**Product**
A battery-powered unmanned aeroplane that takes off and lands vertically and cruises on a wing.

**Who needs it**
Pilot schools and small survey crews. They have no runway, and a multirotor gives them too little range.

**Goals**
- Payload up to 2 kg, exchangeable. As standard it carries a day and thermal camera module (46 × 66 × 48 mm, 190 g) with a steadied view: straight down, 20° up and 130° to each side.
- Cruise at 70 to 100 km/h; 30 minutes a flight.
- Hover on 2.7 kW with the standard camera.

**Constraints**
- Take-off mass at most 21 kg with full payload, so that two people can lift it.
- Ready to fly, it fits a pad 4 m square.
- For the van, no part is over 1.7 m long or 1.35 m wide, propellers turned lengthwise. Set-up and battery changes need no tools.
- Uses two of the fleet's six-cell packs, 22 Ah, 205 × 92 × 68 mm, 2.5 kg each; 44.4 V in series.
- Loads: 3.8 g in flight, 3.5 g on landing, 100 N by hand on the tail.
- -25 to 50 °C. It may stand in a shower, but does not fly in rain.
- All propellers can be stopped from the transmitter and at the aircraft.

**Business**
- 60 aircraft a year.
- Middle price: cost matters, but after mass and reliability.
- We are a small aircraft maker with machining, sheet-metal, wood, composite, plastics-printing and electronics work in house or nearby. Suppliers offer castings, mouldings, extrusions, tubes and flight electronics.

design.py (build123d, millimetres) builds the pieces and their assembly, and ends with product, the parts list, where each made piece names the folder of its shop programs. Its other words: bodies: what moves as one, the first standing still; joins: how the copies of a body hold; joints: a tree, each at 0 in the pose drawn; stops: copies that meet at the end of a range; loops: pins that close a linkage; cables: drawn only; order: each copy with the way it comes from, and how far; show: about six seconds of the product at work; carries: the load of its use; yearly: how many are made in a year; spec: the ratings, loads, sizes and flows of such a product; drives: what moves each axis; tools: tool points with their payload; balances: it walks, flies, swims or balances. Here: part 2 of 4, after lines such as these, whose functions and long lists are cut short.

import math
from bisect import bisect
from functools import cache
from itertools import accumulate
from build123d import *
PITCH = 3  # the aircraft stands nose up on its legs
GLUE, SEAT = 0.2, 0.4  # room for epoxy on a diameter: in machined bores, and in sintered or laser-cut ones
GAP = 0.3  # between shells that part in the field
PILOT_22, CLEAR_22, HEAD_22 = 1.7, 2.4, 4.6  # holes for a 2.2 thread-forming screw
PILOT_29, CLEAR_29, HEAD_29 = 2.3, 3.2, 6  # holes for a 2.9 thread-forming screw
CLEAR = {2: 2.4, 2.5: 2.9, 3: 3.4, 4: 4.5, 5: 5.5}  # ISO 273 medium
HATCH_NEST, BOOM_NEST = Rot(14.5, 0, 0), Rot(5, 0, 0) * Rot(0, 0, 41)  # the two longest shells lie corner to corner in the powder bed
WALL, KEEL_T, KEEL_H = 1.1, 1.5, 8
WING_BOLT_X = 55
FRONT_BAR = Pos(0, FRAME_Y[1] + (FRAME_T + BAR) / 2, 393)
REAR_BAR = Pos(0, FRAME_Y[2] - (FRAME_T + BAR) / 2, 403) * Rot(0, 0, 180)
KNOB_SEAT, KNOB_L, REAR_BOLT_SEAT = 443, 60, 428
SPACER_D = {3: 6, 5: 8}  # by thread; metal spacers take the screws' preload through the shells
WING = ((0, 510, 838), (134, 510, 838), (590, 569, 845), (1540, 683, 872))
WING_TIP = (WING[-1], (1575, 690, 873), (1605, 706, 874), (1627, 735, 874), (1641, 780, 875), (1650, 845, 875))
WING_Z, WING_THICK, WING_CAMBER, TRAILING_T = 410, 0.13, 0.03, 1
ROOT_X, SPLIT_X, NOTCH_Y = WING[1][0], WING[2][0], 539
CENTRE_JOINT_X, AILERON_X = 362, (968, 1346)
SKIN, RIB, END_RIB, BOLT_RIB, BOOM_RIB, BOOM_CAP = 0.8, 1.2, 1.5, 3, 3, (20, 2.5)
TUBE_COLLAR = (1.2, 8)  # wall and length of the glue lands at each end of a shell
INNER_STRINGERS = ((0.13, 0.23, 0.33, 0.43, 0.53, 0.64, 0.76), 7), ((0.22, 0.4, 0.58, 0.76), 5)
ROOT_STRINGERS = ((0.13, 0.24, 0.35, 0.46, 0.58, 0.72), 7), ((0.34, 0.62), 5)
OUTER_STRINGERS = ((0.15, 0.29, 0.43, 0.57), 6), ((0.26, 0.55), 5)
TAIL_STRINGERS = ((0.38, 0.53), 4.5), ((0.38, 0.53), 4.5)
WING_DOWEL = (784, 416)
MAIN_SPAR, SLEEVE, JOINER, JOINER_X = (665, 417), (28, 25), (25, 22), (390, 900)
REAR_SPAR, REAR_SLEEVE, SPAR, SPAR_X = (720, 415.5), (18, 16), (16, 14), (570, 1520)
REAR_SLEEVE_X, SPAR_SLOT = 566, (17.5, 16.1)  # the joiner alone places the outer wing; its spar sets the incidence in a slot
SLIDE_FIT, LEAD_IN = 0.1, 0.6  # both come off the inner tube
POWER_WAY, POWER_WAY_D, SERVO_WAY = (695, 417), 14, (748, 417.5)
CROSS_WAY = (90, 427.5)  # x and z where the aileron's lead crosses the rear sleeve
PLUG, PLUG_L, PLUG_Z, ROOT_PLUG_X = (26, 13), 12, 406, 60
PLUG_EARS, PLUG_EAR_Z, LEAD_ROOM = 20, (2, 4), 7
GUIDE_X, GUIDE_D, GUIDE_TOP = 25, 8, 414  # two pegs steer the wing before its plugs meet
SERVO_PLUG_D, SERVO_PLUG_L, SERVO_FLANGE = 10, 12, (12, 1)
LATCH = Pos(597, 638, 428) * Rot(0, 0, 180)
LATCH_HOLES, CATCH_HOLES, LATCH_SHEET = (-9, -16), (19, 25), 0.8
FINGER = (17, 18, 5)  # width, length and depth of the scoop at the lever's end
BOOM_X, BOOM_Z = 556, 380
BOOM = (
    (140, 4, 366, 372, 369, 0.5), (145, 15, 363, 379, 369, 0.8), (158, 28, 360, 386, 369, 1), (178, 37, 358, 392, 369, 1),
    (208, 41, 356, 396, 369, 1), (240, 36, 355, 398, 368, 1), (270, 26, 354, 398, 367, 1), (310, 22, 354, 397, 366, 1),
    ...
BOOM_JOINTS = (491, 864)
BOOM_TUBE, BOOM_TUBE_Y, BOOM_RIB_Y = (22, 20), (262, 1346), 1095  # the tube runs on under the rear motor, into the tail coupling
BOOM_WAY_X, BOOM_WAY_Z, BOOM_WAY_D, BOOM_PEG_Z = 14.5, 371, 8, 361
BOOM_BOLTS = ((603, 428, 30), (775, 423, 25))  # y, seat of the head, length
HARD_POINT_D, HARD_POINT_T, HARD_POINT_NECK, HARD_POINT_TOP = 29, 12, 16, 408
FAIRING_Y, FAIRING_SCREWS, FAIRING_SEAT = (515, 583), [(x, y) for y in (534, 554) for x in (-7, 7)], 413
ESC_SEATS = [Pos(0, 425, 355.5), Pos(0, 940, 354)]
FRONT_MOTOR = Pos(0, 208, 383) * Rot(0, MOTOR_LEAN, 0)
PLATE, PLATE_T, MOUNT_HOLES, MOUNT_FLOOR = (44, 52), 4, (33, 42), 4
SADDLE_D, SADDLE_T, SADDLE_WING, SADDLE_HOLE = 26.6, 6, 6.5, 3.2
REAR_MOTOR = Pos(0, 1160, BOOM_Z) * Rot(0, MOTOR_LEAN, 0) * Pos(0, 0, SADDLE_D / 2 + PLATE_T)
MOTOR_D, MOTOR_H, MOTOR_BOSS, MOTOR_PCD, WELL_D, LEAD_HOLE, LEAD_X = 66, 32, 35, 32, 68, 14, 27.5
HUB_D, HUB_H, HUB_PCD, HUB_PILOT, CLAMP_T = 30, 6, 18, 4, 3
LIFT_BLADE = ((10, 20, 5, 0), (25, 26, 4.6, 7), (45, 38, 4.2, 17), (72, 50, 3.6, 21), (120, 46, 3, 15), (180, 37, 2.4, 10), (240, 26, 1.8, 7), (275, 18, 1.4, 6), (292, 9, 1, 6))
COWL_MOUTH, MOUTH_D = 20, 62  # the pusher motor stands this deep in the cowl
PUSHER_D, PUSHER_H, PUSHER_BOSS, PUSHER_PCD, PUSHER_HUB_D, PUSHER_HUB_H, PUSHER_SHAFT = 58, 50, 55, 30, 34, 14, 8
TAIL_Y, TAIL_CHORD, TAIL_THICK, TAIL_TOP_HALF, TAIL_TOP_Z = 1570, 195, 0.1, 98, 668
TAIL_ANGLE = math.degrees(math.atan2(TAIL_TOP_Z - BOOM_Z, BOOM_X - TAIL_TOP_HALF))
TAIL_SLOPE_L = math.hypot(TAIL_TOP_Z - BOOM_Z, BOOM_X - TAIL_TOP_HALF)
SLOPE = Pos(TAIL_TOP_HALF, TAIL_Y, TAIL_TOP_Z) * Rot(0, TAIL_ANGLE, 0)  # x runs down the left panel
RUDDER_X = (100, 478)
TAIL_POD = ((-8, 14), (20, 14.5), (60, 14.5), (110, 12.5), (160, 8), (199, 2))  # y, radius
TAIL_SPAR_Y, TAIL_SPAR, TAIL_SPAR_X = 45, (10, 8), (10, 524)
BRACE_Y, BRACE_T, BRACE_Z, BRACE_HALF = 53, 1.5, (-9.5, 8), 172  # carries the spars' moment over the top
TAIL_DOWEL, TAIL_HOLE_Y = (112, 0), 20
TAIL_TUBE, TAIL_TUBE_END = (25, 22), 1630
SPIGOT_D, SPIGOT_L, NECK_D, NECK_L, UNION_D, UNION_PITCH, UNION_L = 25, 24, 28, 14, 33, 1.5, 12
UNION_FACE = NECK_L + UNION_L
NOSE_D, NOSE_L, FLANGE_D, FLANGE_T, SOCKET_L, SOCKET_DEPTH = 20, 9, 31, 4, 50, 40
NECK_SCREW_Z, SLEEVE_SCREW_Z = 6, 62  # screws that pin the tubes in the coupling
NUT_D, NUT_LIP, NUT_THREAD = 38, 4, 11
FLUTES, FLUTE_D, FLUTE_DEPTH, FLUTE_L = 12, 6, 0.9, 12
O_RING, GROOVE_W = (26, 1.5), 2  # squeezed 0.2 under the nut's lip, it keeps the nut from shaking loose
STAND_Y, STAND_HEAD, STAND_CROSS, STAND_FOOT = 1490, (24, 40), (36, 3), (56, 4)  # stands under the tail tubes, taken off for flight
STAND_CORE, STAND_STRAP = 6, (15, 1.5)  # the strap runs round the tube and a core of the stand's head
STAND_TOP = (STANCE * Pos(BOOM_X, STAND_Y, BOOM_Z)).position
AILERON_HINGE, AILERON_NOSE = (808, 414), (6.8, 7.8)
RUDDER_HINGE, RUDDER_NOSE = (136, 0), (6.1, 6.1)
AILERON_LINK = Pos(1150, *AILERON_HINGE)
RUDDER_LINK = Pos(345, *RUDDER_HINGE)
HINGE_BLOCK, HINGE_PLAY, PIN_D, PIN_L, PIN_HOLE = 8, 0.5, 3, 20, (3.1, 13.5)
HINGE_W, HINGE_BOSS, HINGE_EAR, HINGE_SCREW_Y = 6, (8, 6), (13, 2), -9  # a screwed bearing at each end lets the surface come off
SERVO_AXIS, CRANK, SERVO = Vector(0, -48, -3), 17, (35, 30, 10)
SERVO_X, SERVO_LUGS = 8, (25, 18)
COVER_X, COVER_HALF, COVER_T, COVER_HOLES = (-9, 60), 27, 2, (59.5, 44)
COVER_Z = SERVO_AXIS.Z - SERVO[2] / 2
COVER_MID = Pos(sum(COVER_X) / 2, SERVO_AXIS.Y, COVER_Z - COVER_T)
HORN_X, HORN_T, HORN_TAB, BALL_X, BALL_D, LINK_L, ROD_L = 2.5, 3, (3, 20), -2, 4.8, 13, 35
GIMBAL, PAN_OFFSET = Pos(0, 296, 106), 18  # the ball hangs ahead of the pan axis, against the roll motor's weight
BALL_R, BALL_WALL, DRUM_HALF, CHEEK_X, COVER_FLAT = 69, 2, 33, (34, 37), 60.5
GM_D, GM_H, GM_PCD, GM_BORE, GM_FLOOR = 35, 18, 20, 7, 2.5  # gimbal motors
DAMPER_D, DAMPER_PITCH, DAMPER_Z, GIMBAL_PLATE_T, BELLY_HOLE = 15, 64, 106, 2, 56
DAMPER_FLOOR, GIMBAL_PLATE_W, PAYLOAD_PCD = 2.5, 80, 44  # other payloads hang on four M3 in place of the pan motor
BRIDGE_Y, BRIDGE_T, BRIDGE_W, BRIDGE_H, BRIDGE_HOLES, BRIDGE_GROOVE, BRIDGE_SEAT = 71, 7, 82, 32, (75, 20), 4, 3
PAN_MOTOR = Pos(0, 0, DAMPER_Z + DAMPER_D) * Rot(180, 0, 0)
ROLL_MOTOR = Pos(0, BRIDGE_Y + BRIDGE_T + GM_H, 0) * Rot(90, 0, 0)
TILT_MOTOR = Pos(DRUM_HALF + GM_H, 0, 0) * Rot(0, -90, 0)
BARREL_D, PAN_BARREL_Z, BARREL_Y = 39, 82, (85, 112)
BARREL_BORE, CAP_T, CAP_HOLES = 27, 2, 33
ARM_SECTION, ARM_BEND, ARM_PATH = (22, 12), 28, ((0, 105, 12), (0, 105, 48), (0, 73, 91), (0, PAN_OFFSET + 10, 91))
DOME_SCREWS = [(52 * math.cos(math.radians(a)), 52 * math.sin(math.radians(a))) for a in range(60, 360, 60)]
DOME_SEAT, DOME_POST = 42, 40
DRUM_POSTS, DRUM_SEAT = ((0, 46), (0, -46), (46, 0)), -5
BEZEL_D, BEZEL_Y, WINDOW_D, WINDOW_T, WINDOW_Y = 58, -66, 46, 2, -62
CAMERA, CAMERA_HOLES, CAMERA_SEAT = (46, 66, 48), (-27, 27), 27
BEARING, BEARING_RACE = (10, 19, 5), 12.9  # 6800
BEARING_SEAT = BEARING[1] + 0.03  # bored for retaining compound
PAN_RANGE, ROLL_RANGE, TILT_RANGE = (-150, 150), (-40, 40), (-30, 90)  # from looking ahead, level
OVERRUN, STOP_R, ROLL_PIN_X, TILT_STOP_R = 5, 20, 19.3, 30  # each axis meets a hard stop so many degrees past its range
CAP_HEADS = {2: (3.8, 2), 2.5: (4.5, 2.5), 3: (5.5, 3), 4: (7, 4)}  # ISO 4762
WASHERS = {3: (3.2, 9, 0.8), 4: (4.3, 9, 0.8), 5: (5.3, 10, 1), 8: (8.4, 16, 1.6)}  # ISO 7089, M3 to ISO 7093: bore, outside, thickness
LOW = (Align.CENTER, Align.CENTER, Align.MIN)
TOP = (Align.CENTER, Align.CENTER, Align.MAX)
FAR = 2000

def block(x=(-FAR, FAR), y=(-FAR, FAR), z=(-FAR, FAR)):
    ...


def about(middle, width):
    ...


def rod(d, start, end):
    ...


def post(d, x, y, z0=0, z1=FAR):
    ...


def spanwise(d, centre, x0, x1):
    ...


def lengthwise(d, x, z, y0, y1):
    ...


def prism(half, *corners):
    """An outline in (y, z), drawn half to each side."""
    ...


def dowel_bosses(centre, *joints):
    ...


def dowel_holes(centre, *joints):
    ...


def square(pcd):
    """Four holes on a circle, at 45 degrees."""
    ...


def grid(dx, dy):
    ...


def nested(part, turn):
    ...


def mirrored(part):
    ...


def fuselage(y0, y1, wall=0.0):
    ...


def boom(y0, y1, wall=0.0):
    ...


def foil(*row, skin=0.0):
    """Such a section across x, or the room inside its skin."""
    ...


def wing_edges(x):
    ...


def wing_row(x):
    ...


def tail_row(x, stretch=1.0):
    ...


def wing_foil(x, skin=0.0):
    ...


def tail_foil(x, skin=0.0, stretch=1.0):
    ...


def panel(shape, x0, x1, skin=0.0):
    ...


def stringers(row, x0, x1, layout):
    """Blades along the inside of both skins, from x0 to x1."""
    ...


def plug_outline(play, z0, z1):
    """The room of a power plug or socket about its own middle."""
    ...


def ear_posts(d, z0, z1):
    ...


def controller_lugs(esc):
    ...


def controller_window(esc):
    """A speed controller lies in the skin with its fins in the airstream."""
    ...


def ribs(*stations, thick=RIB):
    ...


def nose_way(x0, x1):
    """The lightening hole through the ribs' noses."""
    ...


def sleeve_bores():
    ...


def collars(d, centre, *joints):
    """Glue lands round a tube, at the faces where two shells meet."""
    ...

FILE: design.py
def plug_seat(x, way):
    """What stays solid round a power plug, and its pocket; the leads leave along x, on the side way."""
    place = Pos(x, POWER_WAY[0], PLUG_Z)
    leads = block(sorted((0, way * (PLUG[0] / 2 + LEAD_ROOM))), about(0, PLUG[1] - 1), (-20, PLUG_L + 4))
    solid = [plug_outline(1.4, -20, PLUG_L + 1.5), block(about(0, 9), about(0, PLUG_EARS + 9), (-20, PLUG_L - 1))]
    cuts = [plug_outline(SEAT / 2, -20, PLUG_L), leads, block(about(0, 6.6), about(0, PLUG_EARS + 6.6), (-20, PLUG_EAR_Z[1])), *ear_posts(PILOT_22, 0, PLUG_L - 2)]
    return [s.moved(place) for s in solid], [c.moved(place) for c in cuts]


def servo_plug_seat(x0, x1):
    """The boss and the counterbore of a connector at the split."""
    return spanwise(SERVO_PLUG_D + 4.5, SERVO_WAY, x0, x1), spanwise(SERVO_FLANGE[0] + SEAT, SERVO_WAY, *about(SPLIT_X, 2 * SERVO_FLANGE[1]))


def latch_boss():
    return block((-29 - FINGER[1], 32), (-10, 10), (-7.5, 20)).moved(LATCH)


def latch_recess():
    width, length, depth = FINGER
    scoop = prism(width / 2, (-23, 0), (-26, -depth), (-35, -depth), (-27 - length, 3), (-27 - length, 20), (-23, 20)).moved(Rot(0, 0, -90))
    return [cut.moved(LATCH) for cut in (block((-24, 30), about(0, width), (0, 20)), scoop, *(post(PILOT_22, x, 0, -6.5, 1) for x in LATCH_HOLES + CATCH_HOLES))]


def make_wing_middle():
    front, rear, tail = FRONT_BAR.position, REAR_BAR.position, WING[0][2]
    bolts = [(side * WING_BOLT_X, p) for side in (-1, 1) for p in (front, rear)]
    boss = SPACER_D[5] + 5
    bolt_ribs = ribs(-WING_BOLT_X, WING_BOLT_X, thick=BOLT_RIB)  # from the bolts to both sleeves
    plugs = [plug_seat(side * ROOT_PLUG_X, side) for side in (-1, 1)]
    posts = [post(boss, x, p.Y) for x, p in bolts]
    solid = [*bolt_ribs, *posts, *plugs[0][0], *plugs[1][0], *(post(GUIDE_D + 3, x, POWER_WAY[0], 0, PLUG_Z + 2) for x in (-GUIDE_X, GUIDE_X)), block(y=(0, NOTCH_Y + END_RIB)),
             *collars(SLEEVE[0], MAIN_SPAR, -ROOT_X, ROOT_X), *collars(REAR_SLEEVE[0], REAR_SPAR, -ROOT_X, ROOT_X), *stringers(wing_row, -ROOT_X, ROOT_X, INNER_STRINGERS)]
    with BuildPart() as middle:
        add(panel(wing_foil, -ROOT_X, ROOT_X) & block(y=(NOTCH_Y, FAR)))
        add(fuselage(NOTCH_Y, tail - 1) & block(z=(WING_Z + 1, FAR)) & block(about(0, 2 * ROOT_X - 30)))  # the fuselage's back runs on over the wing
        add(panel(wing_foil, END_RIB - ROOT_X, ROOT_X - END_RIB, SKIN).cut(*solid), mode=Mode.SUBTRACT)
        add((fuselage(NOTCH_Y + END_RIB, tail - 8, WALL) & block(about(0, 2 * WING_BOLT_X - BOLT_RIB), z=(WING_Z + 4, FAR))).cut(*solid), mode=Mode.SUBTRACT)
        add(block(about(0, 2 * WING_BOLT_X - BOLT_RIB), (tail - 28, tail - 11), (WING_Z + 0.5, WING_Z + 6)), mode=Mode.SUBTRACT)  # no feather edge where the two rooms meet
        add([post(boss, x, p.Y, p.Z, p.Z + 8) for x, p in bolts] + [post(16, x, front.Y, KNOB_SEAT - 8, KNOB_SEAT) for x, p in bolts[::2]])
        add([*sleeve_bores(), *plugs[0][1], *plugs[1][1], nose_way(-ROOT_X, ROOT_X), *(post(GUIDE_D + SEAT, x, POWER_WAY[0], 0, GUIDE_TOP + 1) for x in (-GUIDE_X, GUIDE_X))], mode=Mode.SUBTRACT)
        add([spanwise(d, way, side * 80, side * FAR) for side in (-1, 1) for d, way in ((SERVO_PLUG_D, SERVO_WAY), (POWER_WAY_D, POWER_WAY))], mode=Mode.SUBTRACT)
        add([spanwise(8, (y, WING_Z + 7), -80, 80) for y in (636, 775)], mode=Mode.SUBTRACT)  # powder ways
        add([lengthwise(5, side * CROSS_WAY[0], CROSS_WAY[1], *about(REAR_SPAR[0], 16)) for side in (-1, 1)], mode=Mode.SUBTRACT)
        add([post(SPACER_D[5] + SEAT, x, p.Y) for x, p in bolts] + [post(WASHERS[5][1] + SEAT, x, rear.Y, REAR_BOLT_SEAT) for x, p in bolts[1::2]], mode=Mode.SUBTRACT)
    return middle.part


def centre_panel(x0, x1, solid, cuts):
    lands = [*collars(SLEEVE[0], MAIN_SPAR, x0, x1), *collars(REAR_SLEEVE[0], REAR_SPAR, x0, x1)]
    with BuildPart() as wing:
        add(panel(wing_foil, x0, x1))
        add(panel(wing_foil, x0 + END_RIB, x1 - END_RIB, SKIN).cut(*solid, *lands, *stringers(wing_row, x0, x1, INNER_STRINGERS)), mode=Mode.SUBTRACT)
        add([*sleeve_bores(), spanwise(POWER_WAY_D, POWER_WAY, 0, BOOM_X - 30), spanwise(SERVO_PLUG_D + SEAT, SERVO_WAY, 0, FAR), nose_way(ROOT_X, 525), *cuts], mode=Mode.SUBTRACT)
    return wing.part


@cache
def make_left_inner_panel():
    return centre_panel(ROOT_X, CENTRE_JOINT_X, ribs(248), [])


@cache
def make_left_boom_panel():
    (plug_solid, plug_cuts), (socket_boss, counterbore) = plug_seat(BOOM_X, -1), servo_plug_seat(SPLIT_X - SERVO_PLUG_L, SPLIT_X)
    caps = block(about(BOOM_X, BOOM_CAP[0]), (BOOM_BOLTS[0][0], BOOM_BOLTS[1][0])) - panel(wing_foil, *about(BOOM_X, 2 * BOOM_CAP[0]), BOOM_CAP[1])
    solid = [*ribs(460), *ribs(BOOM_X, thick=BOOM_RIB), caps, *plug_solid, latch_boss(), socket_boss, spanwise(REAR_SLEEVE[0] + 4, REAR_SPAR, BOOM_X - 6, SPLIT_X)]
    for y, _, _ in BOOM_BOLTS:
        solid += [post(SPACER_D[5] + 5, BOOM_X, y), block(about(BOOM_X, HARD_POINT_NECK + 5), about(y, HARD_POINT_T + 4), (0, HARD_POINT_TOP + 3))]
    with BuildPart() as wing:
        add(centre_panel(CENTRE_JOINT_X, SPLIT_X, solid, [*plug_cuts, counterbore, *latch_recess()]))
        for y, seat, _ in BOOM_BOLTS:
            add(block(about(BOOM_X, HARD_POINT_NECK + 2 * GAP), about(y, HARD_POINT_T + 2 * GAP), (0, HARD_POINT_TOP)), mode=Mode.SUBTRACT)
            add([post(SPACER_D[5] + SEAT, BOOM_X, y), post(WASHERS[5][1] + SEAT, BOOM_X, y, seat)], mode=Mode.SUBTRACT)
        with BuildSketch(Plane.YZ.offset(REAR_SLEEVE_X)), Locations(REAR_SPAR):
            SlotOverall(*SPAR_SLOT)
        extrude(amount=SPLIT_X - REAR_SLEEVE_X, mode=Mode.SUBTRACT)
        with Locations(Pos(SPLIT_X, *REAR_SPAR) * Rot(0, -90, 0)):  # lead-in
            Cone(SPAR_SLOT[0] / 2 + 1, SPAR_SLOT[1] / 2 - 1, 2.7, align=LOW, mode=Mode.SUBTRACT)
    return wing.part


@cache
def make_left_wing_root():
    x0, x1 = SPLIT_X, AILERON_X[0]
    plug_boss, counterbore = servo_plug_seat(x0, x0 + SERVO_PLUG_L)
    solid = [*ribs(680, 780, JOINER_X[1] - 8), latch_boss(), plug_boss, *collars(JOINER[0], MAIN_SPAR, x0, JOINER_X[1] - 6), *collars(SPAR[0], REAR_SPAR, x0, x1),
             *dowel_bosses(WING_DOWEL, x1), *stringers(wing_row, x0, x1, ROOT_STRINGERS)]
    with BuildPart() as wing:
        add(panel(wing_foil, x0, x1))
        add(panel(wing_foil, x0 + END_RIB, x1 - END_RIB, SKIN).cut(*solid), mode=Mode.SUBTRACT)
        add([spanwise(JOINER[0] - SLIDE_FIT + SEAT, MAIN_SPAR, 0, JOINER_X[1]), spanwise(SPAR[0] - SLIDE_FIT + SEAT, REAR_SPAR, 0, FAR)], mode=Mode.SUBTRACT)
        add([spanwise(SERVO_PLUG_D + SEAT, SERVO_WAY, 0, FAR), counterbore, nose_way(JOINER_X[1] + 10, x1), *latch_recess(), *dowel_holes(WING_DOWEL, x1)], mode=Mode.SUBTRACT)
    return wing.part


def servo_bay(link):
    """What stays solid round a servo's cover, the land the cover seats against, and the openings."""
    screws = [(COVER_MID * p).position for p in grid(*COVER_HOLES)]
    y = SERVO_AXIS.Y
    solid = [block((COVER_X[0] - 2, COVER_X[1] + 2), about(y, 2 * COVER_HALF + 4), (-30, COVER_Z + 2)), *(post(6, p.X, p.Y, -30, 30) for p in screws)]
    land = block(COVER_X, about(y, 2 * COVER_HALF), (COVER_Z, COVER_Z + 2))
    cuts = [block((COVER_X[0] - GAP, COVER_X[1] + GAP), about(y, 2 * (COVER_HALF + GAP)), (-30, COVER_Z)), block((0, 50), about(y, 44), (-30, COVER_Z + 3)),
            *(post(PILOT_22, p.X, p.Y, -30, COVER_Z + 7) for p in screws)]
    return [s.moved(link) for s in solid], land.moved(link), [c.moved(link) for c in cuts]


def bearing_places(span, hinge):
    """Where the hinge bearings sit in a panel's end blocks."""
    inset = HINGE_BLOCK - HINGE_W / 2
    return [Pos(x, *hinge) for x in (span[0] + inset, span[1] - inset)]


def make_hinge_bearing():
    (length, height), (ear, ear_t) = HINGE_BOSS, HINGE_EAR
    with BuildPart() as bearing:
        Box(HINGE_W, length, height)
        add(block(about(0, HINGE_W), (-ear, 0), (-height / 2, ear_t - height / 2)))
        add([spanwise(PIN_HOLE[0], (0, 0), -FAR, FAR), post(CLEAR_22, 0, HINGE_SCREW_Y, -FAR)], mode=Mode.SUBTRACT)
    return bearing.part


def bearing_pocket():
    """Open below, and long enough to slide the surface's nose into its cove."""
    (length, height), (ear, ear_t), play = HINGE_BOSS, HINGE_EAR, 0.15
    front, seat = -length / 2 - play, ear_t - height / 2
    return [prism(HINGE_W / 2 + play, (-ear - play, -20), (length, -20), (length, height / 2 + play), (front, height / 2 + play), (front, seat), (-ear - play, seat)),
            post(PILOT_22, 0, HINGE_SCREW_Y, seat, seat + 5.2)]


def hinged_panel(row, span, hinge, nose, link, dowel, ribwork, blades, bores):
    """A length of wing or tail with the cove, hinge blocks and servo bay of a control surface."""
    def shape(x, skin):
        return foil(*row(x), skin=skin)

    (x0, x1), (y, z) = span, hinge
    a, b = x0 + HINGE_BLOCK, x1 - HINGE_BLOCK
    solid, land, openings = servo_bay(link)
    servo_room = block(COVER_X, about(SERVO_AXIS.Y, 2 * COVER_HALF), (-30, 3)).moved(link)
    solid += [piece for blade in stringers(row, x0, x1, blades) for piece in blade.cut(servo_room).solids()]
    solid += [block(about(x, 2 * HINGE_BLOCK + 2), (y - HINGE_EAR[0] - 2, FAR)) for x in span] + dowel_bosses(dowel, *span)
    with BuildPart() as part:
        add(panel(shape, x0, x1))
        add(panel(shape, x0 + END_RIB, x1 - END_RIB, SKIN).cut(*ribwork, *solid, block(y=(y - max(nose) - 1.5, FAR))), mode=Mode.SUBTRACT)
        add(land)
        add(block((a, b), (y - 0.65 * min(nose), FAR)), mode=Mode.SUBTRACT)
        add(Solid.make_loft([Wire.make_circle(r + 0.6, Plane((x, y, z), z_dir=(1, 0, 0))) for x, r in zip((a, b), nose)], ruled=True), mode=Mode.SUBTRACT)
        add([*openings, *bores, *dowel_holes(dowel, *span), *(cut.moved(p) for p in bearing_places(span, hinge) for cut in bearing_pocket())], mode=Mode.SUBTRACT)
    return part.part


def surface_ends(span):
    return span[0] + HINGE_BLOCK + HINGE_PLAY, span[1] - HINGE_BLOCK - HINGE_PLAY


def control_surface(span, hinge, nose, tails, level, link):
    (y, z), (a, b) = hinge, surface_ends(span)

    def outline(x, skin=0.0):
        r, tail = (u + (v - u) * (x - a) / (b - a) for u, v in (nose, tails))
        short = (tail - y) * skin / (r - TRAILING_T / 2)
        upper, lower = (Vector(x, y + 0.12 * (r - skin), z + side * 0.993 * (r - skin)) for side in (1, -1))
        ends = [Vector(x, tail - short, level + (z - level) * short / (tail - y) + side * TRAILING_T / 2) for side in (1, -1)]
        return Wire([Edge.make_three_point_arc(lower, (x, y - r + skin, z), upper), *(Edge.make_line(p, q) for p, q in zip((upper, *ends), (*ends, lower)))])

    horn = link.position.X + HORN_X
    with BuildPart() as surface:
        add(panel(outline, a, b))
        add(panel(outline, a + 15, b - 15, SKIN) - block(x=about(horn, 8)), mode=Mode.SUBTRACT)
        for end, way in ((a, 1), (b, -1)):
            add(spanwise(PIN_HOLE[0], hinge, end - way, end + way * PIN_HOLE[1]), mode=Mode.SUBTRACT)
            add(spanwise(4.5, (y + 8, z - 0.1 * (z - level)), end - way, end + way * 17), mode=Mode.SUBTRACT)  # powder way
        add(block(about(horn, HORN_T + SEAT), (y + HORN_TAB[0] - SEAT, y + HORN_TAB[1] + SEAT), (z - 20, z)), mode=Mode.SUBTRACT)
    return surface.part


@cache
def make_left_aileron_panel():
    bores = [spanwise(SPAR[0] - SLIDE_FIT + SEAT, REAR_SPAR, 0, FAR), spanwise(SERVO_PLUG_D, SERVO_WAY, 0, AILERON_LINK.position.X - 12), nose_way(*AILERON_X)]
    ribwork = [*ribs(1050, 1132, 1222, 1285), *collars(SPAR[0], REAR_SPAR, *AILERON_X)]
    return hinged_panel(wing_row, AILERON_X, AILERON_HINGE, AILERON_NOSE, AILERON_LINK, WING_DOWEL, ribwork, OUTER_STRINGERS, bores)


@cache
def make_left_aileron():
    return control_surface(AILERON_X, AILERON_HINGE, AILERON_NOSE, [wing_edges(x)[1] for x in AILERON_X], WING_Z, AILERON_LINK)


@cache
def make_left_wing_tip():
    x0, x1 = AILERON_X[1], WING_TIP[0][0]
    tip, room = ([foil(*row, WING_Z, WING_THICK, WING_CAMBER, skin=skin) for row in rows] for rows, skin in ((WING_TIP, 0), (WING_TIP[:4], 1.2 * SKIN)))
    with BuildPart() as wing:
        add(panel(wing_foil, x0, x1))
        add(Solid.make_loft(tip))
        add(panel(wing_foil, x0 + END_RIB, x1 - RIB, SKIN).cut(*ribs(1430, SPAR_X[1] - 10), *collars(SPAR[0], REAR_SPAR, x0), *dowel_bosses(WING_DOWEL, x0)), mode=Mode.SUBTRACT)
        add(Solid.make_loft(room, ruled=True) & block(x=(x1 + 0.5, FAR)), mode=Mode.SUBTRACT)
        add([spanwise(SPAR[0] - SLIDE_FIT + SEAT, REAR_SPAR, 0, SPAR_X[1]), spanwise(12, (765, WING_Z + 5), 0, x1 + 5), nose_way(x0, 1440),
             *dowel_holes(WING_DOWEL, x0)], mode=Mode.SUBTRACT)
    return wing.part


def make_horn():
    with BuildPart() as horn:
        with BuildSketch():
            Polygon((HORN_TAB[0], 0), (HORN_TAB[0], -8), (-3, 1.8 - CRANK), (2.4, -2.5 - CRANK), (HORN_TAB[1], -6), (HORN_TAB[1], 0), align=None)
            with Locations((0, -CRANK)):
                Circle(3.5)
                Circle(2 / 2, mode=Mode.SUBTRACT)  # M2
        extrude(amount=HORN_T / 2, both=True)
    return horn.part

def make_servo_cover():
    middle = COVER_MID.position.X
    with BuildPart() as cover:
        with BuildSketch():
            RectangleRounded(COVER_X[1] - COVER_X[0], 2 * COVER_HALF, 3)
            with GridLocations(*COVER_HOLES, 2, 2):
                Circle(CLEAR_22 / 2, mode=Mode.SUBTRACT)
            with Locations(*[(SERVO_LUGS[0] - middle, side * SERVO_LUGS[1]) for side in (-1, 1)]):
                Circle(2 / 2, mode=Mode.SUBTRACT)  # M2
            with Locations((2.5 - middle, 0)):
                SlotOverall(22, 5, rotation=90, mode=Mode.SUBTRACT)
        extrude(amount=COVER_T)
    return cover.part


# ---------------------------------------------------------------- booms


def boom_bores():
    """The seat of the tube, and a cable way on each side of it."""
    ways = [lengthwise(BOOM_WAY_D, side * BOOM_WAY_X, BOOM_WAY_Z, *about(y, 24)) for side in (-1, 1) for y in (BOOM_TUBE_Y[0] + 4, *BOOM_JOINTS)]
    return [lengthwise(BOOM_TUBE[0] + SEAT, 0, BOOM_Z, *BOOM_TUBE_Y), *ways]


def boom_collars(*joints):
    wall, length = TUBE_COLLAR
    return [lengthwise(BOOM_TUBE[0] + SEAT + 2 * wall, 0, BOOM_Z, *about(y, 2 * length)) for y in joints] + [lengthwise(7, 0, BOOM_PEG_Z, *about(y, 12)) for y in BOOM_JOINTS]


def pod(y0, y1, motor, esc, room, solid, cuts):
    """An end of a boom, with the well of its motor and the window of its controller."""
    with BuildPart() as part:
        add(boom(y0, y1))
        add(boom(*room, WALL).cut(*solid, *controller_lugs(esc), *boom_collars(*BOOM_JOINTS)), mode=Mode.SUBTRACT)
        add([*boom_bores(), post(WELL_D, 0, 0, -PLATE_T, 40).moved(motor), *controller_window(esc), *cuts], mode=Mode.SUBTRACT)
        add([lengthwise(4 + SEAT, 0, BOOM_PEG_Z, *about(y, 10)) for y in BOOM_JOINTS], mode=Mode.SUBTRACT)
    return part.part


def mount_ways(d, z):
    """The ways up to a motor plate's screws; the motor's cooling air passes through them."""
    return [post(d, p.position.X, p.position.Y, -40, z) for p in grid(*MOUNT_HOLES)]


@cache
def make_left_front_boom():
    start, floor = BOOM_TUBE_Y[0], -PLATE_T - MOUNT_FLOOR
    solid = [post(WELL_D + 3, 0, 0, floor, 40).moved(FRONT_MOTOR), block(y=(start - 2, start + 2)), *boom_collars(start + TUBE_COLLAR[1], start + 2 * TUBE_COLLAR[1])]
    windows = [block(about(side * LEAD_X, 9), about(0, 26), (floor - 1, 0)) for side in (-1, 1)]
    cuts = [*windows, post(MOTOR_PCD + 10, 0, 0, floor - 1, 0), *mount_ways(SPACER_D[3] + SEAT, 0), *mount_ways(WASHERS[3][1] + 2 * GAP, floor)]
    return pod(BOOM[0][0], BOOM_JOINTS[0], FRONT_MOTOR, ESC_SEATS[0], (BOOM[1][0] + 3, BOOM_JOINTS[0] - END_RIB), solid,
               [*(cut.moved(FRONT_MOTOR) for cut in cuts), lengthwise(BOOM_TUBE[1] - 2, 0, BOOM_Z, start - 3, start + 1)])


@cache
def make_left_rear_boom():
    end, under = BOOM[-1][0], -PLATE_T - SADDLE_D / 2
    saddles = about(0, MOUNT_HOLES[1])
    solid = [post(WELL_D + 3, 0, 0, -PLATE_T - 3, 40), *(block((-9, 9), about(y, SADDLE_T + 3), (-40, under - 8)) for y in saddles)]
    cuts = [post(WELL_D, 0, 0, -PLATE_T - 4, 0), *mount_ways(CAP_HEADS[3][0] + 1.5, under), *(lengthwise(SADDLE_D + SEAT, 0, under, *about(y, SADDLE_T + SEAT)) for y in saddles)]
    ways = [lengthwise(BOOM_WAY_D, side * (BOOM_WAY_X + 2), BOOM_Z - 2, *about(BOOM_RIB_Y, 8)) for side in (-1, 1)]
    return nested(pod(BOOM_JOINTS[1], end, REAR_MOTOR, ESC_SEATS[1], (BOOM_JOINTS[1] + END_RIB, end - SPIGOT_L - 2), [*(s.moved(REAR_MOTOR) for s in solid), block(y=about(BOOM_RIB_Y, 2))],
                      [*(cut.moved(REAR_MOTOR) for cut in cuts), *ways, lengthwise(SPIGOT_D + SEAT, 0, BOOM_Z, end - SPIGOT_L - GAP, FAR)]), BOOM_NEST)


def wing_over_boom(lift):
    return panel(wing_foil, BOOM_X - 30, BOOM_X + 30).moved(Pos(-BOOM_X, -abs(lift), lift))


@cache
def make_left_pylon():
    y0, y1 = BOOM_JOINTS
    socket, deck = Pos(0, POWER_WAY[0], PLUG_Z), WING_Z - GAP
    leads = [block(about(side * 8.2, 8.4), about(0, 40), (-PLUG_L, 0)) for side in (-1, 1)]
    solid = [*(block(y=about(y, HARD_POINT_T + 3.4), z=(BOOM_Z - 16.5, FAR)) for y, _, _ in BOOM_BOLTS), block(y=about(POWER_WAY[0], PLUG_EARS + 6), z=(BOOM_Z + 9, FAR)),
             block(y=(FAIRING_Y[0] - 3, FAIRING_Y[1] - 8), z=(deck - 1.5, FAR)), *(post(6, x, y, deck - 7.5) for x, y in FAIRING_SCREWS), *boom_collars(y0, y1)]
    with BuildPart() as pylon:
        add(boom(y0, y1))
        add(boom(y0 + END_RIB, y1 - END_RIB, WALL).cut(*solid), mode=Mode.SUBTRACT)
        add(block(y=(FAIRING_Y[0], wing_edges(BOOM_X)[1] + 2), z=(deck, FAR)), mode=Mode.SUBTRACT)
        add(wing_over_boom(-GAP), mode=Mode.SUBTRACT)
        add(block(y=about(wing_edges(BOOM_X)[1], 4), z=(deck - 1, FAR)), mode=Mode.SUBTRACT)
        add([block(about(0, HARD_POINT_D + SEAT), about(y + SEAT / 2, HARD_POINT_T + SEAT), (BOOM_Z - HARD_POINT_D / 2 - SEAT, FAR)) for y, _, _ in BOOM_BOLTS], mode=Mode.SUBTRACT)
        add([boss.moved(socket) for boss in ear_posts(5.5, -PLUG_L, -PLUG_EAR_Z[1])])
        add([*boom_bores(), *(cut.moved(socket) for cut in (plug_outline(SEAT / 2, -PLUG_L, 0), *leads, *ear_posts(7, -PLUG_EAR_Z[1], 0), *ear_posts(PILOT_22, 2 - PLUG_L, 0)))], mode=Mode.SUBTRACT)
        add([post(PILOT_22, x, y, deck - 8) for x, y in FAIRING_SCREWS], mode=Mode.SUBTRACT)
        add([lengthwise(4, 0, BOOM_PEG_Z, y + way, y - 3 * way) for y, way in zip(BOOM_JOINTS, (1, -1))])  # pegs that clock the pods
    return pylon.part


@cache
def make_left_fairing():
    with BuildPart() as fairing:
        add(boom(FAIRING_Y[0] + GAP, FAIRING_Y[1]) & block(z=(WING_Z - GAP, FAR)))
        add([wing_over_boom(GAP), block(y=(wing_edges(BOOM_X)[0] + 2, FAR), z=(0, WING_Z + 2))], mode=Mode.SUBTRACT)
        with Locations(*[(x, y, FAIRING_SEAT) for x, y in FAIRING_SCREWS]):
            Cylinder(HEAD_22 / 2, 20, align=LOW, mode=Mode.SUBTRACT)
            Cylinder(CLEAR_22 / 2, 20, mode=Mode.SUBTRACT)
    return fairing.part


def make_hard_point():
    top = HARD_POINT_TOP - BOOM_Z
    with BuildPart() as point:
        with BuildSketch() as outline:
            Circle(HARD_POINT_D / 2)
            Rectangle(HARD_POINT_NECK, top, align=(Align.CENTER, Align.MIN))
            fillet([v for v in outline.vertices() if 5 < v.Y < top - 1], 5.5)
            Circle((BOOM_TUBE[0] + GLUE) / 2, mode=Mode.SUBTRACT)
        extrude(amount=HARD_POINT_T / 2, both=True)
        with Locations(Pos(0, top, 0) * Rot(-90, 0, 0)):
            Hole(5 / 2, top)  # M5
    return point.part


def make_motor_plate():
    with BuildPart() as plate:
        with BuildSketch():
            RectangleRounded(*PLATE, 5)
            Circle(LEAD_HOLE / 2 + 1, mode=Mode.SUBTRACT)
            with Locations(*square(MOTOR_PCD)):
                Circle(CLEAR[4] / 2, mode=Mode.SUBTRACT)
            with GridLocations(*MOUNT_HOLES, 2, 2):
                Circle(3 / 2, mode=Mode.SUBTRACT)  # M3
            with GridLocations(0, PLATE[1], 1, 2):  # cooling air
                RectangleRounded(18, 22, 4, mode=Mode.SUBTRACT)
        extrude(amount=-PLATE_T)
    return plate.part


def make_motor_saddle():
    top = SADDLE_D / 2
    with BuildPart() as ring:
        with BuildSketch():
            Circle(top)
            with Locations((0, top - SADDLE_WING / 2)):
                Rectangle(MOUNT_HOLES[0] + 9, SADDLE_WING)
            Circle((BOOM_TUBE[0] + SEAT) / 2, mode=Mode.SUBTRACT)
        extrude(amount=SADDLE_T / 2, both=True)
        with Locations(*[Pos(x, top, 0) * Rot(-90, 0, 0) for x in about(0, MOUNT_HOLES[0])]):
            Hole(SADDLE_HOLE / 2, SADDLE_WING)
    return ring.part


def make_propeller_clamp():
    with BuildPart() as clamp:
        Cylinder(HUB_D / 2, CLAMP_T, align=LOW)
        chamfer(clamp.faces().sort_by(Axis.Z)[-1].edges(), 1)
        Hole((HUB_PILOT + 0.1) / 2)
        with GridLocations(HUB_PCD, 0, 2, 1):
            Hole(CLEAR[3] / 2)
    return clamp.part


# ---------------------------------------------------------------- tail


def turned(*points):
    """A piece revolved about z from its half section, in (diameter, z)."""
    with BuildPart() as part:
        with BuildSketch(Plane.XZ):
            Polygon(*[(d / 2, z) for d, z in points], align=None)
        revolve(axis=Axis.Z)
    return part.part


SPIGOT_OUTSIDE = ((SPIGOT_D - 1, -SPIGOT_L), (SPIGOT_D, 0.5 - SPIGOT_L), (SPIGOT_D, 0), (NECK_D, 0), (NECK_D, NECK_L - 1), (UNION_D - 2, NECK_L - 1), (UNION_D, NECK_L))
SOCKET_END = UNION_FACE + SOCKET_L
PLUG_FACE = UNION_FACE - NOSE_L
SEAT_FLOOR, NOSE_END = about(PLUG_FACE, 2 * SERVO_FLANGE[1])  # the connectors' flanges lie between them
SPIGOT_FLOOR = BOOM_TUBE_Y[1] - BOOM[-1][0]
PLUG_BORE = SERVO_PLUG_D + GLUE
SPIGOT_BORE, TUBE_BORE, NUT_BORE, NUT_RELIEF = BOOM_TUBE[0] + GLUE, TAIL_TUBE[0] + GLUE, NECK_D + 0.6, UNION_D + 0.4
NUT_FRONT, NUT_SHOULDER = UNION_FACE - NUT_THREAD - 1, UNION_FACE + FLANGE_T
GROOVE_Z = NUT_SHOULDER + NUT_LIP / 2


def cross_drilled(part, d, z):
    with BuildPart() as drilled:
        add(part)
        add(spanwise(d, (0, z), -FAR, FAR), mode=Mode.SUBTRACT)
    return drilled.part


def spigot_blank():
    return turned(*SPIGOT_OUTSIDE, (UNION_D, UNION_FACE - 1), (UNION_D - 2, UNION_FACE), (NOSE_D + 1, UNION_FACE), (NOSE_D, UNION_FACE - 0.5),
                  (NOSE_D, SEAT_FLOOR), (PLUG_BORE, SEAT_FLOOR), (PLUG_BORE, SPIGOT_FLOOR), (SPIGOT_BORE, SPIGOT_FLOOR), (SPIGOT_BORE, 0.4 - SPIGOT_L), (SPIGOT_BORE + 0.8, -SPIGOT_L))


def make_coupling_spigot():
    return cross_drilled(spigot_blank(), 3, NECK_SCREW_Z)  # M3


def sleeve_blank():
    floor, nose, (near, far) = SOCKET_END - SOCKET_DEPTH, NOSE_D - 0.06, about(GROOVE_Z, GROOVE_W)
    return turned((nose - 1, NOSE_END), (nose, NOSE_END + 0.5), (nose, UNION_FACE), (FLANGE_D, UNION_FACE), (FLANGE_D, NUT_SHOULDER), (NECK_D, NUT_SHOULDER),
                  (NECK_D, near), (O_RING[0], near), (O_RING[0], far), (NECK_D, far),
                  (NECK_D, SOCKET_END - 0.5), (NECK_D - 1, SOCKET_END), (TUBE_BORE + 0.6, SOCKET_END), (TUBE_BORE, SOCKET_END - 0.3), (TUBE_BORE, floor),
                  (PLUG_BORE, floor), (PLUG_BORE, NOSE_END))


def make_coupling_sleeve():
    return cross_drilled(sleeve_blank(), 3, SLEEVE_SCREW_Z)  # M3


NUT_END, FLUTE_R = NUT_SHOULDER + NUT_LIP, (NUT_D + FLUTE_D) / 2 - FLUTE_DEPTH


def nut_blank():
    relief = NUT_FRONT + NUT_THREAD
    return turned((NUT_D - 2, NUT_FRONT), (NUT_D, NUT_FRONT + 1), (NUT_D, NUT_END - 1.5), (NUT_D - 3, NUT_END), (NUT_BORE, NUT_END), (NUT_BORE, NUT_SHOULDER + 0.8),
                  (NUT_BORE + 0.6, NUT_SHOULDER), (NUT_RELIEF, NUT_SHOULDER), (NUT_RELIEF, relief), (UNION_D, relief), (UNION_D, NUT_FRONT))


def make_union_nut():
    with BuildPart() as nut:
        add(nut_blank())
        with Locations((0, 0, NUT_END)), PolarLocations(FLUTE_R, FLUTES):
            Cylinder(FLUTE_D / 2, FLUTE_L, align=TOP, mode=Mode.SUBTRACT)
    return nut.part


def tail_bores(x0, x1):
    return [spanwise(TAIL_SPAR[0] + SEAT, (TAIL_SPAR_Y, 0), *TAIL_SPAR_X), spanwise(8, (RUDDER_HINGE[0] + SERVO_AXIS.Y, 0), x0, x1)]


@cache
def make_left_tail_root():
    x0, x1 = RUDDER_X[1], TAIL_SLOPE_L
    end = TAIL_TUBE_END - TAIL_Y
    socket, seat = block(y=about(TAIL_SPAR_Y, TAIL_SPAR[0] + 3)), lengthwise(TAIL_TUBE[0] + 4.5, x1, 0, -20, end + 2)
    with BuildPart() as root:
        for y, radius in TAIL_POD:
            with BuildSketch(Plane((x1, y, 0), x_dir=(1, 0, 0), z_dir=(0, 1, 0))):
                Circle(radius)
        loft()
        add(panel(tail_foil, x0, x1))
        add(panel(tail_foil, x0 + END_RIB, x1 - 2, SKIN).cut(socket, seat, *dowel_bosses(TAIL_DOWEL, x0)), mode=Mode.SUBTRACT)
        add([lengthwise(TAIL_TUBE[0] + SEAT, x1, 0, -20, end), Solid.make_cone(12, 11.2, 50, Plane((x1, end - 1, 0), z_dir=(0, 1, 0))),
             Solid.make_cone(11.2, 4.5, 66, Plane((x1, end + 49, 0), z_dir=(0, 1, 0)))], mode=Mode.SUBTRACT)
        add([*tail_bores(0, x1), spanwise(6, (TAIL_HOLE_Y, 0), 0, x0 + 8), *dowel_holes(TAIL_DOWEL, x0)], mode=Mode.SUBTRACT)
    return root.part


@cache
def make_left_tail_panel():
    bores = [*tail_bores(RUDDER_LINK.position.X + 62, FAR), spanwise(8, (TAIL_HOLE_Y, 0), 0, FAR)]
    ribwork = [*ribs(180, 255, 325, 420), *collars(TAIL_SPAR[0], (TAIL_SPAR_Y, 0), *RUDDER_X)]
    return hinged_panel(tail_row, RUDDER_X, RUDDER_HINGE, RUDDER_NOSE, RUDDER_LINK, TAIL_DOWEL, ribwork, TAIL_STRINGERS, bores)


@cache
def make_left_ruddervator():
    return control_surface(RUDDER_X, RUDDER_HINGE, RUDDER_NOSE, (TAIL_CHORD, TAIL_CHORD), 0, RUDDER_LINK)


def brace_band(low, high, half, thick):
    """A band that follows the tail's top and slopes, between two levels from their chord plane; its ends are upright."""
    def edge(level):
        bend = TAIL_TOP_HALF + level * math.tan(math.radians(TAIL_ANGLE / 2))
        end = level - (half - bend) * math.tan(math.radians(TAIL_ANGLE))
        return [(-half, end), (-bend, level), (bend, level), (half, end)]

    with BuildPart() as band:
        with BuildSketch(Plane.XZ):
            Polygon(*edge(low), *reversed(edge(high)), align=None)
        extrude(amount=thick / 2, both=True)
    return band.part


BRACE = Pos(0, TAIL_Y + BRACE_Y, TAIL_TOP_Z)


def make_tail_brace():
    return brace_band(*BRACE_Z, BRACE_HALF, BRACE_T)


def stand_loop(inner, outer, width):
    """A loop round the tail tube and the core of a stand's head, in the tube's axes."""
    with BuildPart() as loop:
        with BuildSketch(Plane.XZ):
            with Locations((0, -STAND_CORE / 2)):
                SlotCenterToCenter(STAND_CORE, TAIL_TUBE[0] + 2 * outer, rotation=90)
                SlotCenterToCenter(STAND_CORE, TAIL_TUBE[0] + 2 * inner, rotation=90, mode=Mode.SUBTRACT)
        extrude(amount=width / 2, both=True)
    return loop.part


def make_tail_stand():
    (width, thick), (foot_d, foot_t), neck = STAND_CROSS, STAND_FOOT, STAND_TOP.Z - 25
    tube = Pos(0, 0, STAND_TOP.Z) * Rot(-PITCH, 0, 0)
    head = block(about(0, STAND_HEAD[0]), about(0, STAND_HEAD[1]), (-28, -7)).moved(tube)
    cradle = lengthwise(TAIL_TUBE[0] + SEAT, 0, 0, -40, 40).moved(tube)
    window = stand_loop(0, STAND_STRAP[1] + 0.6, STAND_STRAP[0] + 2).moved(tube)
    with BuildPart() as stand:
        add(post(foot_d, 0, 0, 0, foot_t))
        add([block(about(0, width), about(0, thick), (0, neck)), block(about(0, thick), about(0, width), (0, neck)), head])
        add(cradle, mode=Mode.SUBTRACT)
        add(window, mode=Mode.SUBTRACT)
    return stand.part


def make_stand_strap():
    width, thick = STAND_STRAP
    return stand_loop(SLIDE_FIT / 2, SLIDE_FIT / 2 + thick, width)


def make_tail_top():
    def arch(skin, reach):
        mitre = 1 / math.cos(math.radians(TAIL_ANGLE / 2))
        corner = {side: Pos(side * TAIL_TOP_HALF, TAIL_Y, TAIL_TOP_Z) for side in (-1, 1)}
        ends = [tail_foil(side * reach, skin).moved(corner[side] * Rot(0, side * TAIL_ANGLE, 0)) for side in (-1, 1)]
        bends = [tail_foil(0, skin, mitre).moved(corner[side] * Rot(0, side * TAIL_ANGLE / 2, 0)) for side in (-1, 1)]
        return Solid.make_loft([ends[0], *bends, ends[1]], ruled=True)

    end, bend = RUDDER_X[0], Pos(TAIL_TOP_HALF, TAIL_Y, TAIL_TOP_Z) * Rot(0, TAIL_ANGLE / 2, 0)
    on_slope = [spanwise(TAIL_SPAR[0] + 3.4, (TAIL_SPAR_Y, 0), TAIL_SPAR_X[0] - 1.5, end), *dowel_bosses(TAIL_DOWEL, end), *stringers(tail_row, 0, end, TAIL_STRINGERS)]
    left = [*(s.moved(SLOPE) for s in on_slope), block(about(0, 2 * RIB), z=(-15, 15)).moved(bend)]
    flat = [blade.moved(Pos(0, TAIL_Y, TAIL_TOP_Z)) for blade in stringers(tail_row, -TAIL_TOP_HALF, TAIL_TOP_HALF, TAIL_STRINGERS)]
    ways = [spanwise(8, (y, 0), -3, 3).moved(bend) for y in (TAIL_HOLE_Y, RUDDER_HINGE[0] + SERVO_AXIS.Y, RUDDER_HINGE[0])]
    bores = [*ways, *(bore.moved(SLOPE) for bore in (*tail_bores(*about(end, 20)), spanwise(8, (TAIL_HOLE_Y, 0), *about(end, 20)), *dowel_holes(TAIL_DOWEL, end)))]
    with BuildPart() as top:
        add(arch(0, end))
        add(arch(SKIN, end - END_RIB).cut(block(y=about(TAIL_Y + BRACE_Y, BRACE_T + SEAT + 2.4)), *flat, *left, *(s.mirror(Plane.YZ) for s in left)), mode=Mode.SUBTRACT)
        add(bores + [bore.mirror(Plane.YZ) for bore in bores], mode=Mode.SUBTRACT)
        add(brace_band(-20, BRACE_Z[1], BRACE_HALF + GAP, BRACE_T + SEAT).moved(BRACE), mode=Mode.SUBTRACT)
    return top.part


# ---------------------------------------------------------------- gimbal


def motor_holes(motor, z0, z1):
    """Four screw holes and the cable's way, on the axis of a gimbal motor."""
    spots = [p.position for p in square(GM_PCD)]
    return [hole.moved(motor) for hole in (post(GM_BORE + 1, 0, 0, z0, z1), *(post(CLEAR[2.5], p.X, p.Y, z0, z1) for p in spots))]


def ball_zone(radius, x0, x1):
    with BuildPart() as zone:
        with BuildSketch():
            Circle(radius)
            with Locations((x0, 0)):
                Rectangle(x1 - x0, radius, align=(Align.MIN, Align.MIN), mode=Mode.INTERSECT)
        revolve(axis=Axis.X)
    return zone.part


def stop_angle(pin_d):
    """From the end of an axis's range to the face that stops its pin."""
    return OVERRUN + math.degrees(math.asin(pin_d / 2 / STOP_R))


def sector(plane, radii, middle, half_angle, height):
    with BuildPart() as part:
        with BuildSketch(plane):
            Polygon((0, 0), *[(2 * radii[1] * math.cos(a), 2 * radii[1] * math.sin(a)) for k in (-1, 0, 1) for a in [math.radians(middle + k * half_angle)]], align=None)
            Circle(radii[1], mode=Mode.INTERSECT)
            Circle(radii[0], mode=Mode.SUBTRACT)
        extrude(amount=height)
    return part.part


def make_gimbal_plate():
    with BuildPart() as plate:
        with BuildSketch():
            RectangleRounded(GIMBAL_PLATE_W, GIMBAL_PLATE_W, 8)
            Circle((GM_BORE + 1) / 2, mode=Mode.SUBTRACT)
            with Locations(*square(GM_PCD)):
                Circle(CLEAR[2.5] / 2, mode=Mode.SUBTRACT)
            with Locations(*square(PAYLOAD_PCD)):
                Circle(CLEAR[3] / 2, mode=Mode.SUBTRACT)
            with Locations((0, -STOP_R)):
                Circle(3 / 2, mode=Mode.SUBTRACT)  # M3, the pan stop
            with GridLocations(DAMPER_PITCH, DAMPER_PITCH, 2, 2):
                Circle(CLEAR[4] / 2, mode=Mode.SUBTRACT)
        extrude(amount=GIMBAL_PLATE_T)
    return plate.part


def make_pan_arm():
    face, back = DAMPER_Z + DAMPER_D - GM_H, ROLL_MOTOR.position.Y
    start = Plane(ARM_PATH[0], x_dir=(1, 0, 0), z_dir=(0, 0, 1))
    with BuildPart() as arm:
        with BuildLine() as path:
            FilletPolyline(*ARM_PATH, radius=ARM_BEND)
        with BuildSketch(start):
            RectangleRounded(*ARM_SECTION, 3)
        sweep(path=path.wire())
        add([post(BARREL_D, 0, PAN_OFFSET, PAN_BARREL_Z, face), lengthwise(BARREL_D, 0, 0, *BARREL_Y)])
        add(sector(Plane((0, PAN_OFFSET, face - 8)), (GM_D / 2 + 0.6, STOP_R + 2.5), 90, 180 - PAN_RANGE[1] - stop_angle(3), 21))  # pan stop
        add(sector(Plane.XZ.offset(-BARREL_Y[0] - 4), (GM_D / 2, BARREL_D), 180, ROLL_RANGE[1] + stop_angle(PIN_D), 5), mode=Mode.SUBTRACT)  # roll stop
        with BuildSketch(start):  # cable way
            Circle(2.5)
        sweep(path=path.wire(), mode=Mode.SUBTRACT)
        add([lengthwise(GM_D + 1, 0, 0, BRIDGE_Y, back), lengthwise(BARREL_BORE, 0, 0, back + GM_FLOOR, FAR), *motor_holes(ROLL_MOTOR, -4, 1)], mode=Mode.SUBTRACT)
        add([post(BARREL_BORE, 0, PAN_OFFSET, 40, face - GM_FLOOR), *motor_holes(Pos(0, PAN_OFFSET, 0) * PAN_MOTOR, GM_H - 1, GM_H + 4)], mode=Mode.SUBTRACT)
        for x in about(0, CAP_HOLES):
            add([post(PILOT_22, x, PAN_OFFSET, PAN_BARREL_Z, PAN_BARREL_Z + 6), lengthwise(PILOT_22, x, 0, BARREL_Y[1] - 6, BARREL_Y[1])], mode=Mode.SUBTRACT)
    return arm.part


def make_barrel_cap():
    pilot = BARREL_BORE - SEAT
    with BuildPart() as cap:
        add(turned((0, CAP_T), (BARREL_D - 1, CAP_T), (BARREL_D, CAP_T - 0.5), (BARREL_D, 0), (pilot, 0), (pilot, -2), (pilot - 1, -2.5), (pilot - 3, -2.5), (pilot - 3, 0), (0, 0)))
        with Locations((0, 0, CAP_T)), GridLocations(CAP_HOLES, 0, 2, 1):
            Hole(CLEAR_22 / 2)
    return cap.part


def make_roll_bridge():
    with BuildPart() as bridge:
        with BuildSketch():
            RectangleRounded(BRIDGE_W, BRIDGE_H, 2)
        extrude(amount=-BRIDGE_T)
        with BuildSketch():  # cable groove
            with Locations((BRIDGE_HOLES[0] / 4, 0)):
                SlotCenterToCenter(BRIDGE_HOLES[0] / 2, BRIDGE_GROOVE)
        extrude(amount=-BRIDGE_GROOVE, mode=Mode.SUBTRACT)
        Hole(GM_BORE / 2)
        with Locations(*square(GM_PCD)):
            CounterBoreHole(CLEAR[2.5] / 2, 5 / 2, BRIDGE_SEAT)
        with GridLocations(*BRIDGE_HOLES, 2, 2):
            Hole(CLEAR_29 / 2)
        with Locations((-ROLL_PIN_X, 0)):
            Hole((PIN_D + GLUE) / 2)
    return bridge.part


def yoke_leg(play=0.0):
    return block((CHEEK_X[0], BRIDGE_W / 2 + play), (49 - play, BRIDGE_Y), about(0, BRIDGE_H + 2 * play))


def cheek():
    """A side of the yoke: the disc under a dome, and its leg to the bridge."""
    x = BRIDGE_HOLES[0] / 2
    with BuildPart() as side:
        add(ball_zone(BALL_R, *CHEEK_X))
        add([yoke_leg(), *(spanwise(6, p, CHEEK_X[0], DOME_POST) for p in DOME_SCREWS)])
        add([spanwise(PILOT_22, p, CHEEK_X[0] + 1, FAR) for p in DOME_SCREWS], mode=Mode.SUBTRACT)
        add([lengthwise(PILOT_29, x, z, BRIDGE_Y - 11, FAR) for z in about(0, BRIDGE_HOLES[1])], mode=Mode.SUBTRACT)
    return side.part


def make_motor_cheek():
    seat = TILT_MOTOR.position.X
    with BuildPart() as side:
        add(cheek())
        add(spanwise(GM_D + 5, (0, 0), CHEEK_X[0], seat + GM_FLOOR))
        add([spanwise(GM_D + 1, (0, 0), 0, seat), *motor_holes(TILT_MOTOR, -4, 1)], mode=Mode.SUBTRACT)
        add([block((seat - 2, FAR), (0, 25), (-2, 2)), rod(3.5, (BRIDGE_HOLES[0] / 2, BRIDGE_Y + 1, 0), (39, 45, 0))], mode=Mode.SUBTRACT)  # cable way
        with BuildSketch(Plane.YZ.offset(CHEEK_X[0])):  # tilt stop
            SlotArc(Edge.make_circle(TILT_STOP_R, start_angle=90 + TILT_RANGE[0] - OVERRUN, end_angle=90 + TILT_RANGE[1] + OVERRUN), 5.6)
        extrude(amount=CHEEK_X[1] - CHEEK_X[0], mode=Mode.SUBTRACT)
    return side.part


def make_idle_cheek():
    shoulder = CHEEK_X[0] + BEARING[2]
    with BuildPart() as side:
        add(cheek())
        add(spanwise(BEARING[1] + 6, (0, 0), CHEEK_X[0], shoulder + 2))
        add([spanwise(BEARING_SEAT, (0, 0), 0, shoulder), spanwise(BEARING[1] - 2, (0, 0), 0, FAR)], mode=Mode.SUBTRACT)
        add([spanwise(HEAD_29 + 1, p, 0, FAR) for p in DRUM_POSTS[:2]], mode=Mode.SUBTRACT)  # the drum's screws are undone through these
    return mirrored(side.part)


def make_dome():
    with BuildPart() as dome:
        add(ball_zone(BALL_R, CHEEK_X[1], COVER_FLAT))
        add(ball_zone(BALL_R - BALL_WALL, CHEEK_X[0], COVER_FLAT - BALL_WALL).cut(*(spanwise(8, p, DOME_POST, FAR) for p in DOME_SCREWS)), mode=Mode.SUBTRACT)
        add([yoke_leg(GAP), *(spanwise(6.5, p, 0, DOME_POST) for p in DOME_SCREWS)], mode=Mode.SUBTRACT)
        add([spanwise(d, p, x, FAR) for p in DOME_SCREWS for d, x in ((CLEAR_22, 0), (HEAD_22, DOME_SEAT))], mode=Mode.SUBTRACT)
    return dome.part


def drum_half(posts):
    solid = [lengthwise(BEZEL_D, 0, 0, -FAR, WINDOW_Y + 4), *(spanwise(9, p, -1, FAR) for p in DRUM_POSTS), *posts]
    with BuildPart() as half:
        add(ball_zone(BALL_R, 0, DRUM_HALF))
        add(lengthwise(BEZEL_D, 0, 0, BEZEL_Y, -40) & block(x=(0, FAR)))
        add(ball_zone(BALL_R - BALL_WALL, -1, DRUM_HALF - GM_FLOOR).cut(*solid), mode=Mode.SUBTRACT)
        add([lengthwise(WINDOW_D - 4, 0, 0, -FAR, -40), lengthwise(WINDOW_D + SEAT, 0, 0, *about(WINDOW_Y, WINDOW_T + SEAT))], mode=Mode.SUBTRACT)
    return half.part


def make_motor_drum():
    with BuildPart() as drum:
        add(drum_half([spanwise(9, (y, 0), CAMERA[0] / 2, FAR) for y in CAMERA_HOLES]))
        add([spanwise(6, p, -2, 1) for p in DRUM_POSTS])  # pilots
        add(spanwise(5, (0, TILT_STOP_R), DRUM_HALF - 1, CHEEK_X[1]))  # tilt stop
        add([*(spanwise(PILOT_29, p, -3, 11) for p in DRUM_POSTS), *motor_holes(TILT_MOTOR, GM_H - 1, GM_H + 4)], mode=Mode.SUBTRACT)
        add([spanwise(d, (y, 0), x, FAR) for y in CAMERA_HOLES for d, x in ((CLEAR[3], 0), (6.2, CAMERA_SEAT))], mode=Mode.SUBTRACT)
    return drum.part


def make_idle_drum():
    with BuildPart() as drum:
        add(drum_half([]))
        add([spanwise(d, p, *x) for p in DRUM_POSTS for d, x in ((6.5, (-1, 2.3)), (CLEAR_29, (0, FAR)), (HEAD_29, (-DRUM_SEAT, FAR)))], mode=Mode.SUBTRACT)
        add(spanwise(12.5 + SEAT, (0, 0), 20, FAR), mode=Mode.SUBTRACT)
    return mirrored(drum.part)


TRUNNION_OUTSIDE = ((BEARING[0] - 1, 9), (BEARING[0] - 0.02, 8.5), (BEARING[0] - 0.02, 3.5), (12.5, 3.5), (12.5, 0), (22, 0), (22, -2))


def make_trunnion():
    return turned(*TRUNNION_OUTSIDE, (5, -2), (5, 9))


# ---------------------------------------------------------------- right-hand pieces


def make_right_inner_panel():
    return mirrored(make_left_inner_panel())


def make_right_boom_panel():
    return mirrored(make_left_boom_panel())


def make_right_wing_root():
    return mirrored(make_left_wing_root())


def make_right_aileron_panel():
    return mirrored(make_left_aileron_panel())


def make_right_aileron():
    return mirrored(make_left_aileron())


def make_right_wing_tip():
    return mirrored(make_left_wing_tip())


def make_right_front_boom():
    return mirrored(make_left_front_boom())


def make_right_pylon():
    return mirrored(make_left_pylon())


def make_right_rear_boom():
    return mirrored(make_left_rear_boom())


def make_right_fairing():
    return mirrored(make_left_fairing())


def make_right_tail_root():
    return mirrored(make_left_tail_root())


def make_right_tail_panel():
    return mirrored(make_left_tail_panel())


def make_right_ruddervator():
    return mirrored(make_left_ruddervator())


# ---------------------------------------------------------------- bought: drives


def outrunner_stator(d, h, pcd):
    """Foot with four M4, and the wound stack that the bell covers."""
    with BuildPart() as stator:
        add(turned((0, 0), (d - 6, 0), (d - 6, 4), (d - 11, 4), (d - 11, h - 4), (8.1, h - 4), (8.1, 4), (12, 4), (12, 2), (0, 2)))
        with Locations(*square(pcd)):
            Cylinder(4 / 2, 8, align=LOW, mode=Mode.SUBTRACT)
    return stator.part


def outrunner_bell(d, h, boss_d, boss, shaft_d, shaft):
    with BuildPart() as bell:
        add(turned((0, 2.2), (11, 2.2), (11, 3.9), (8, 3.9), (8, h - 3), (d - 10, h - 3), (d - 10, 4.6), (d, 4.6), (d, h - 7), (d - 1, h - 6.5), (d, h - 6), (d, h - 2),
                   (d - 4, h), (boss_d, h), (boss_d, boss), (shaft_d, boss), (shaft_d, shaft - 0.5), (shaft_d - 1, shaft), (0, shaft)))
        with BuildSketch(Plane.XY.offset(h)):  # cooling slots
            with PolarLocations((d + boss_d) / 4 - 1.5, 6):
                SlotOverall(15, 8, rotation=90)
        extrude(amount=-4, mode=Mode.SUBTRACT)
    return bell.part


def make_lift_stator():
    return outrunner_stator(MOTOR_D, MOTOR_H, MOTOR_PCD)


def make_lift_bell():
    with BuildPart() as bell:
        add(outrunner_bell(MOTOR_D, MOTOR_H, HUB_D - 4, MOTOR_BOSS, HUB_PILOT, MOTOR_BOSS + HUB_H + CLAMP_T))
        with Locations((0, 0, MOTOR_BOSS)), GridLocations(HUB_PCD, 0, 2, 1):
            Hole(3 / 2, 9)  # M3
    return bell.part


def make_pusher_stator():
    return outrunner_stator(PUSHER_D, PUSHER_H, PUSHER_PCD)


def make_pusher_bell():
    with BuildPart() as bell:
        add(outrunner_bell(PUSHER_D, PUSHER_H, 24, PUSHER_BOSS, PUSHER_SHAFT, PUSHER_BOSS + PUSHER_HUB_H + 13))
        with Locations((0, 0, COWL_MOUTH + 5)), PolarLocations(PUSHER_D / 2, 10):  # vents
            Box(14, 11, 5, mode=Mode.SUBTRACT)
    return bell.part

def propeller(rows, hub_d, hub_h, bore, way=1):
    """Two blades that turn clockwise seen from +z, and pull toward +z times way."""
    sections = [foil(r, -0.4 * chord, 0.6 * chord, 0, thick / chord, 0.02 * way).moved(Pos(0, 0, hub_h / 2) * Rot(-way * pitch, 0, 0)) for r, chord, thick, pitch in rows]
    blade = Solid.make_loft(sections)
    with BuildPart() as prop:
        with PolarLocations(0, 2):
            add(blade)
        Cylinder(hub_d / 2, hub_h, align=LOW)
        add([post(hub_d + 1, 0, 0, hub_h), post(hub_d + 1, 0, 0, -FAR, 0), post(bore + 0.1, 0, 0, -1)], mode=Mode.SUBTRACT)
    return prop.part


@cache
def make_clockwise_propeller():
    with BuildPart() as prop:
        add(propeller(LIFT_BLADE, HUB_D, HUB_H, HUB_PILOT))
        with GridLocations(HUB_PCD, 0, 2, 1):
            Hole(3.2 / 2)
    return prop.part


def make_anticlockwise_propeller():
    return mirrored(make_clockwise_propeller())
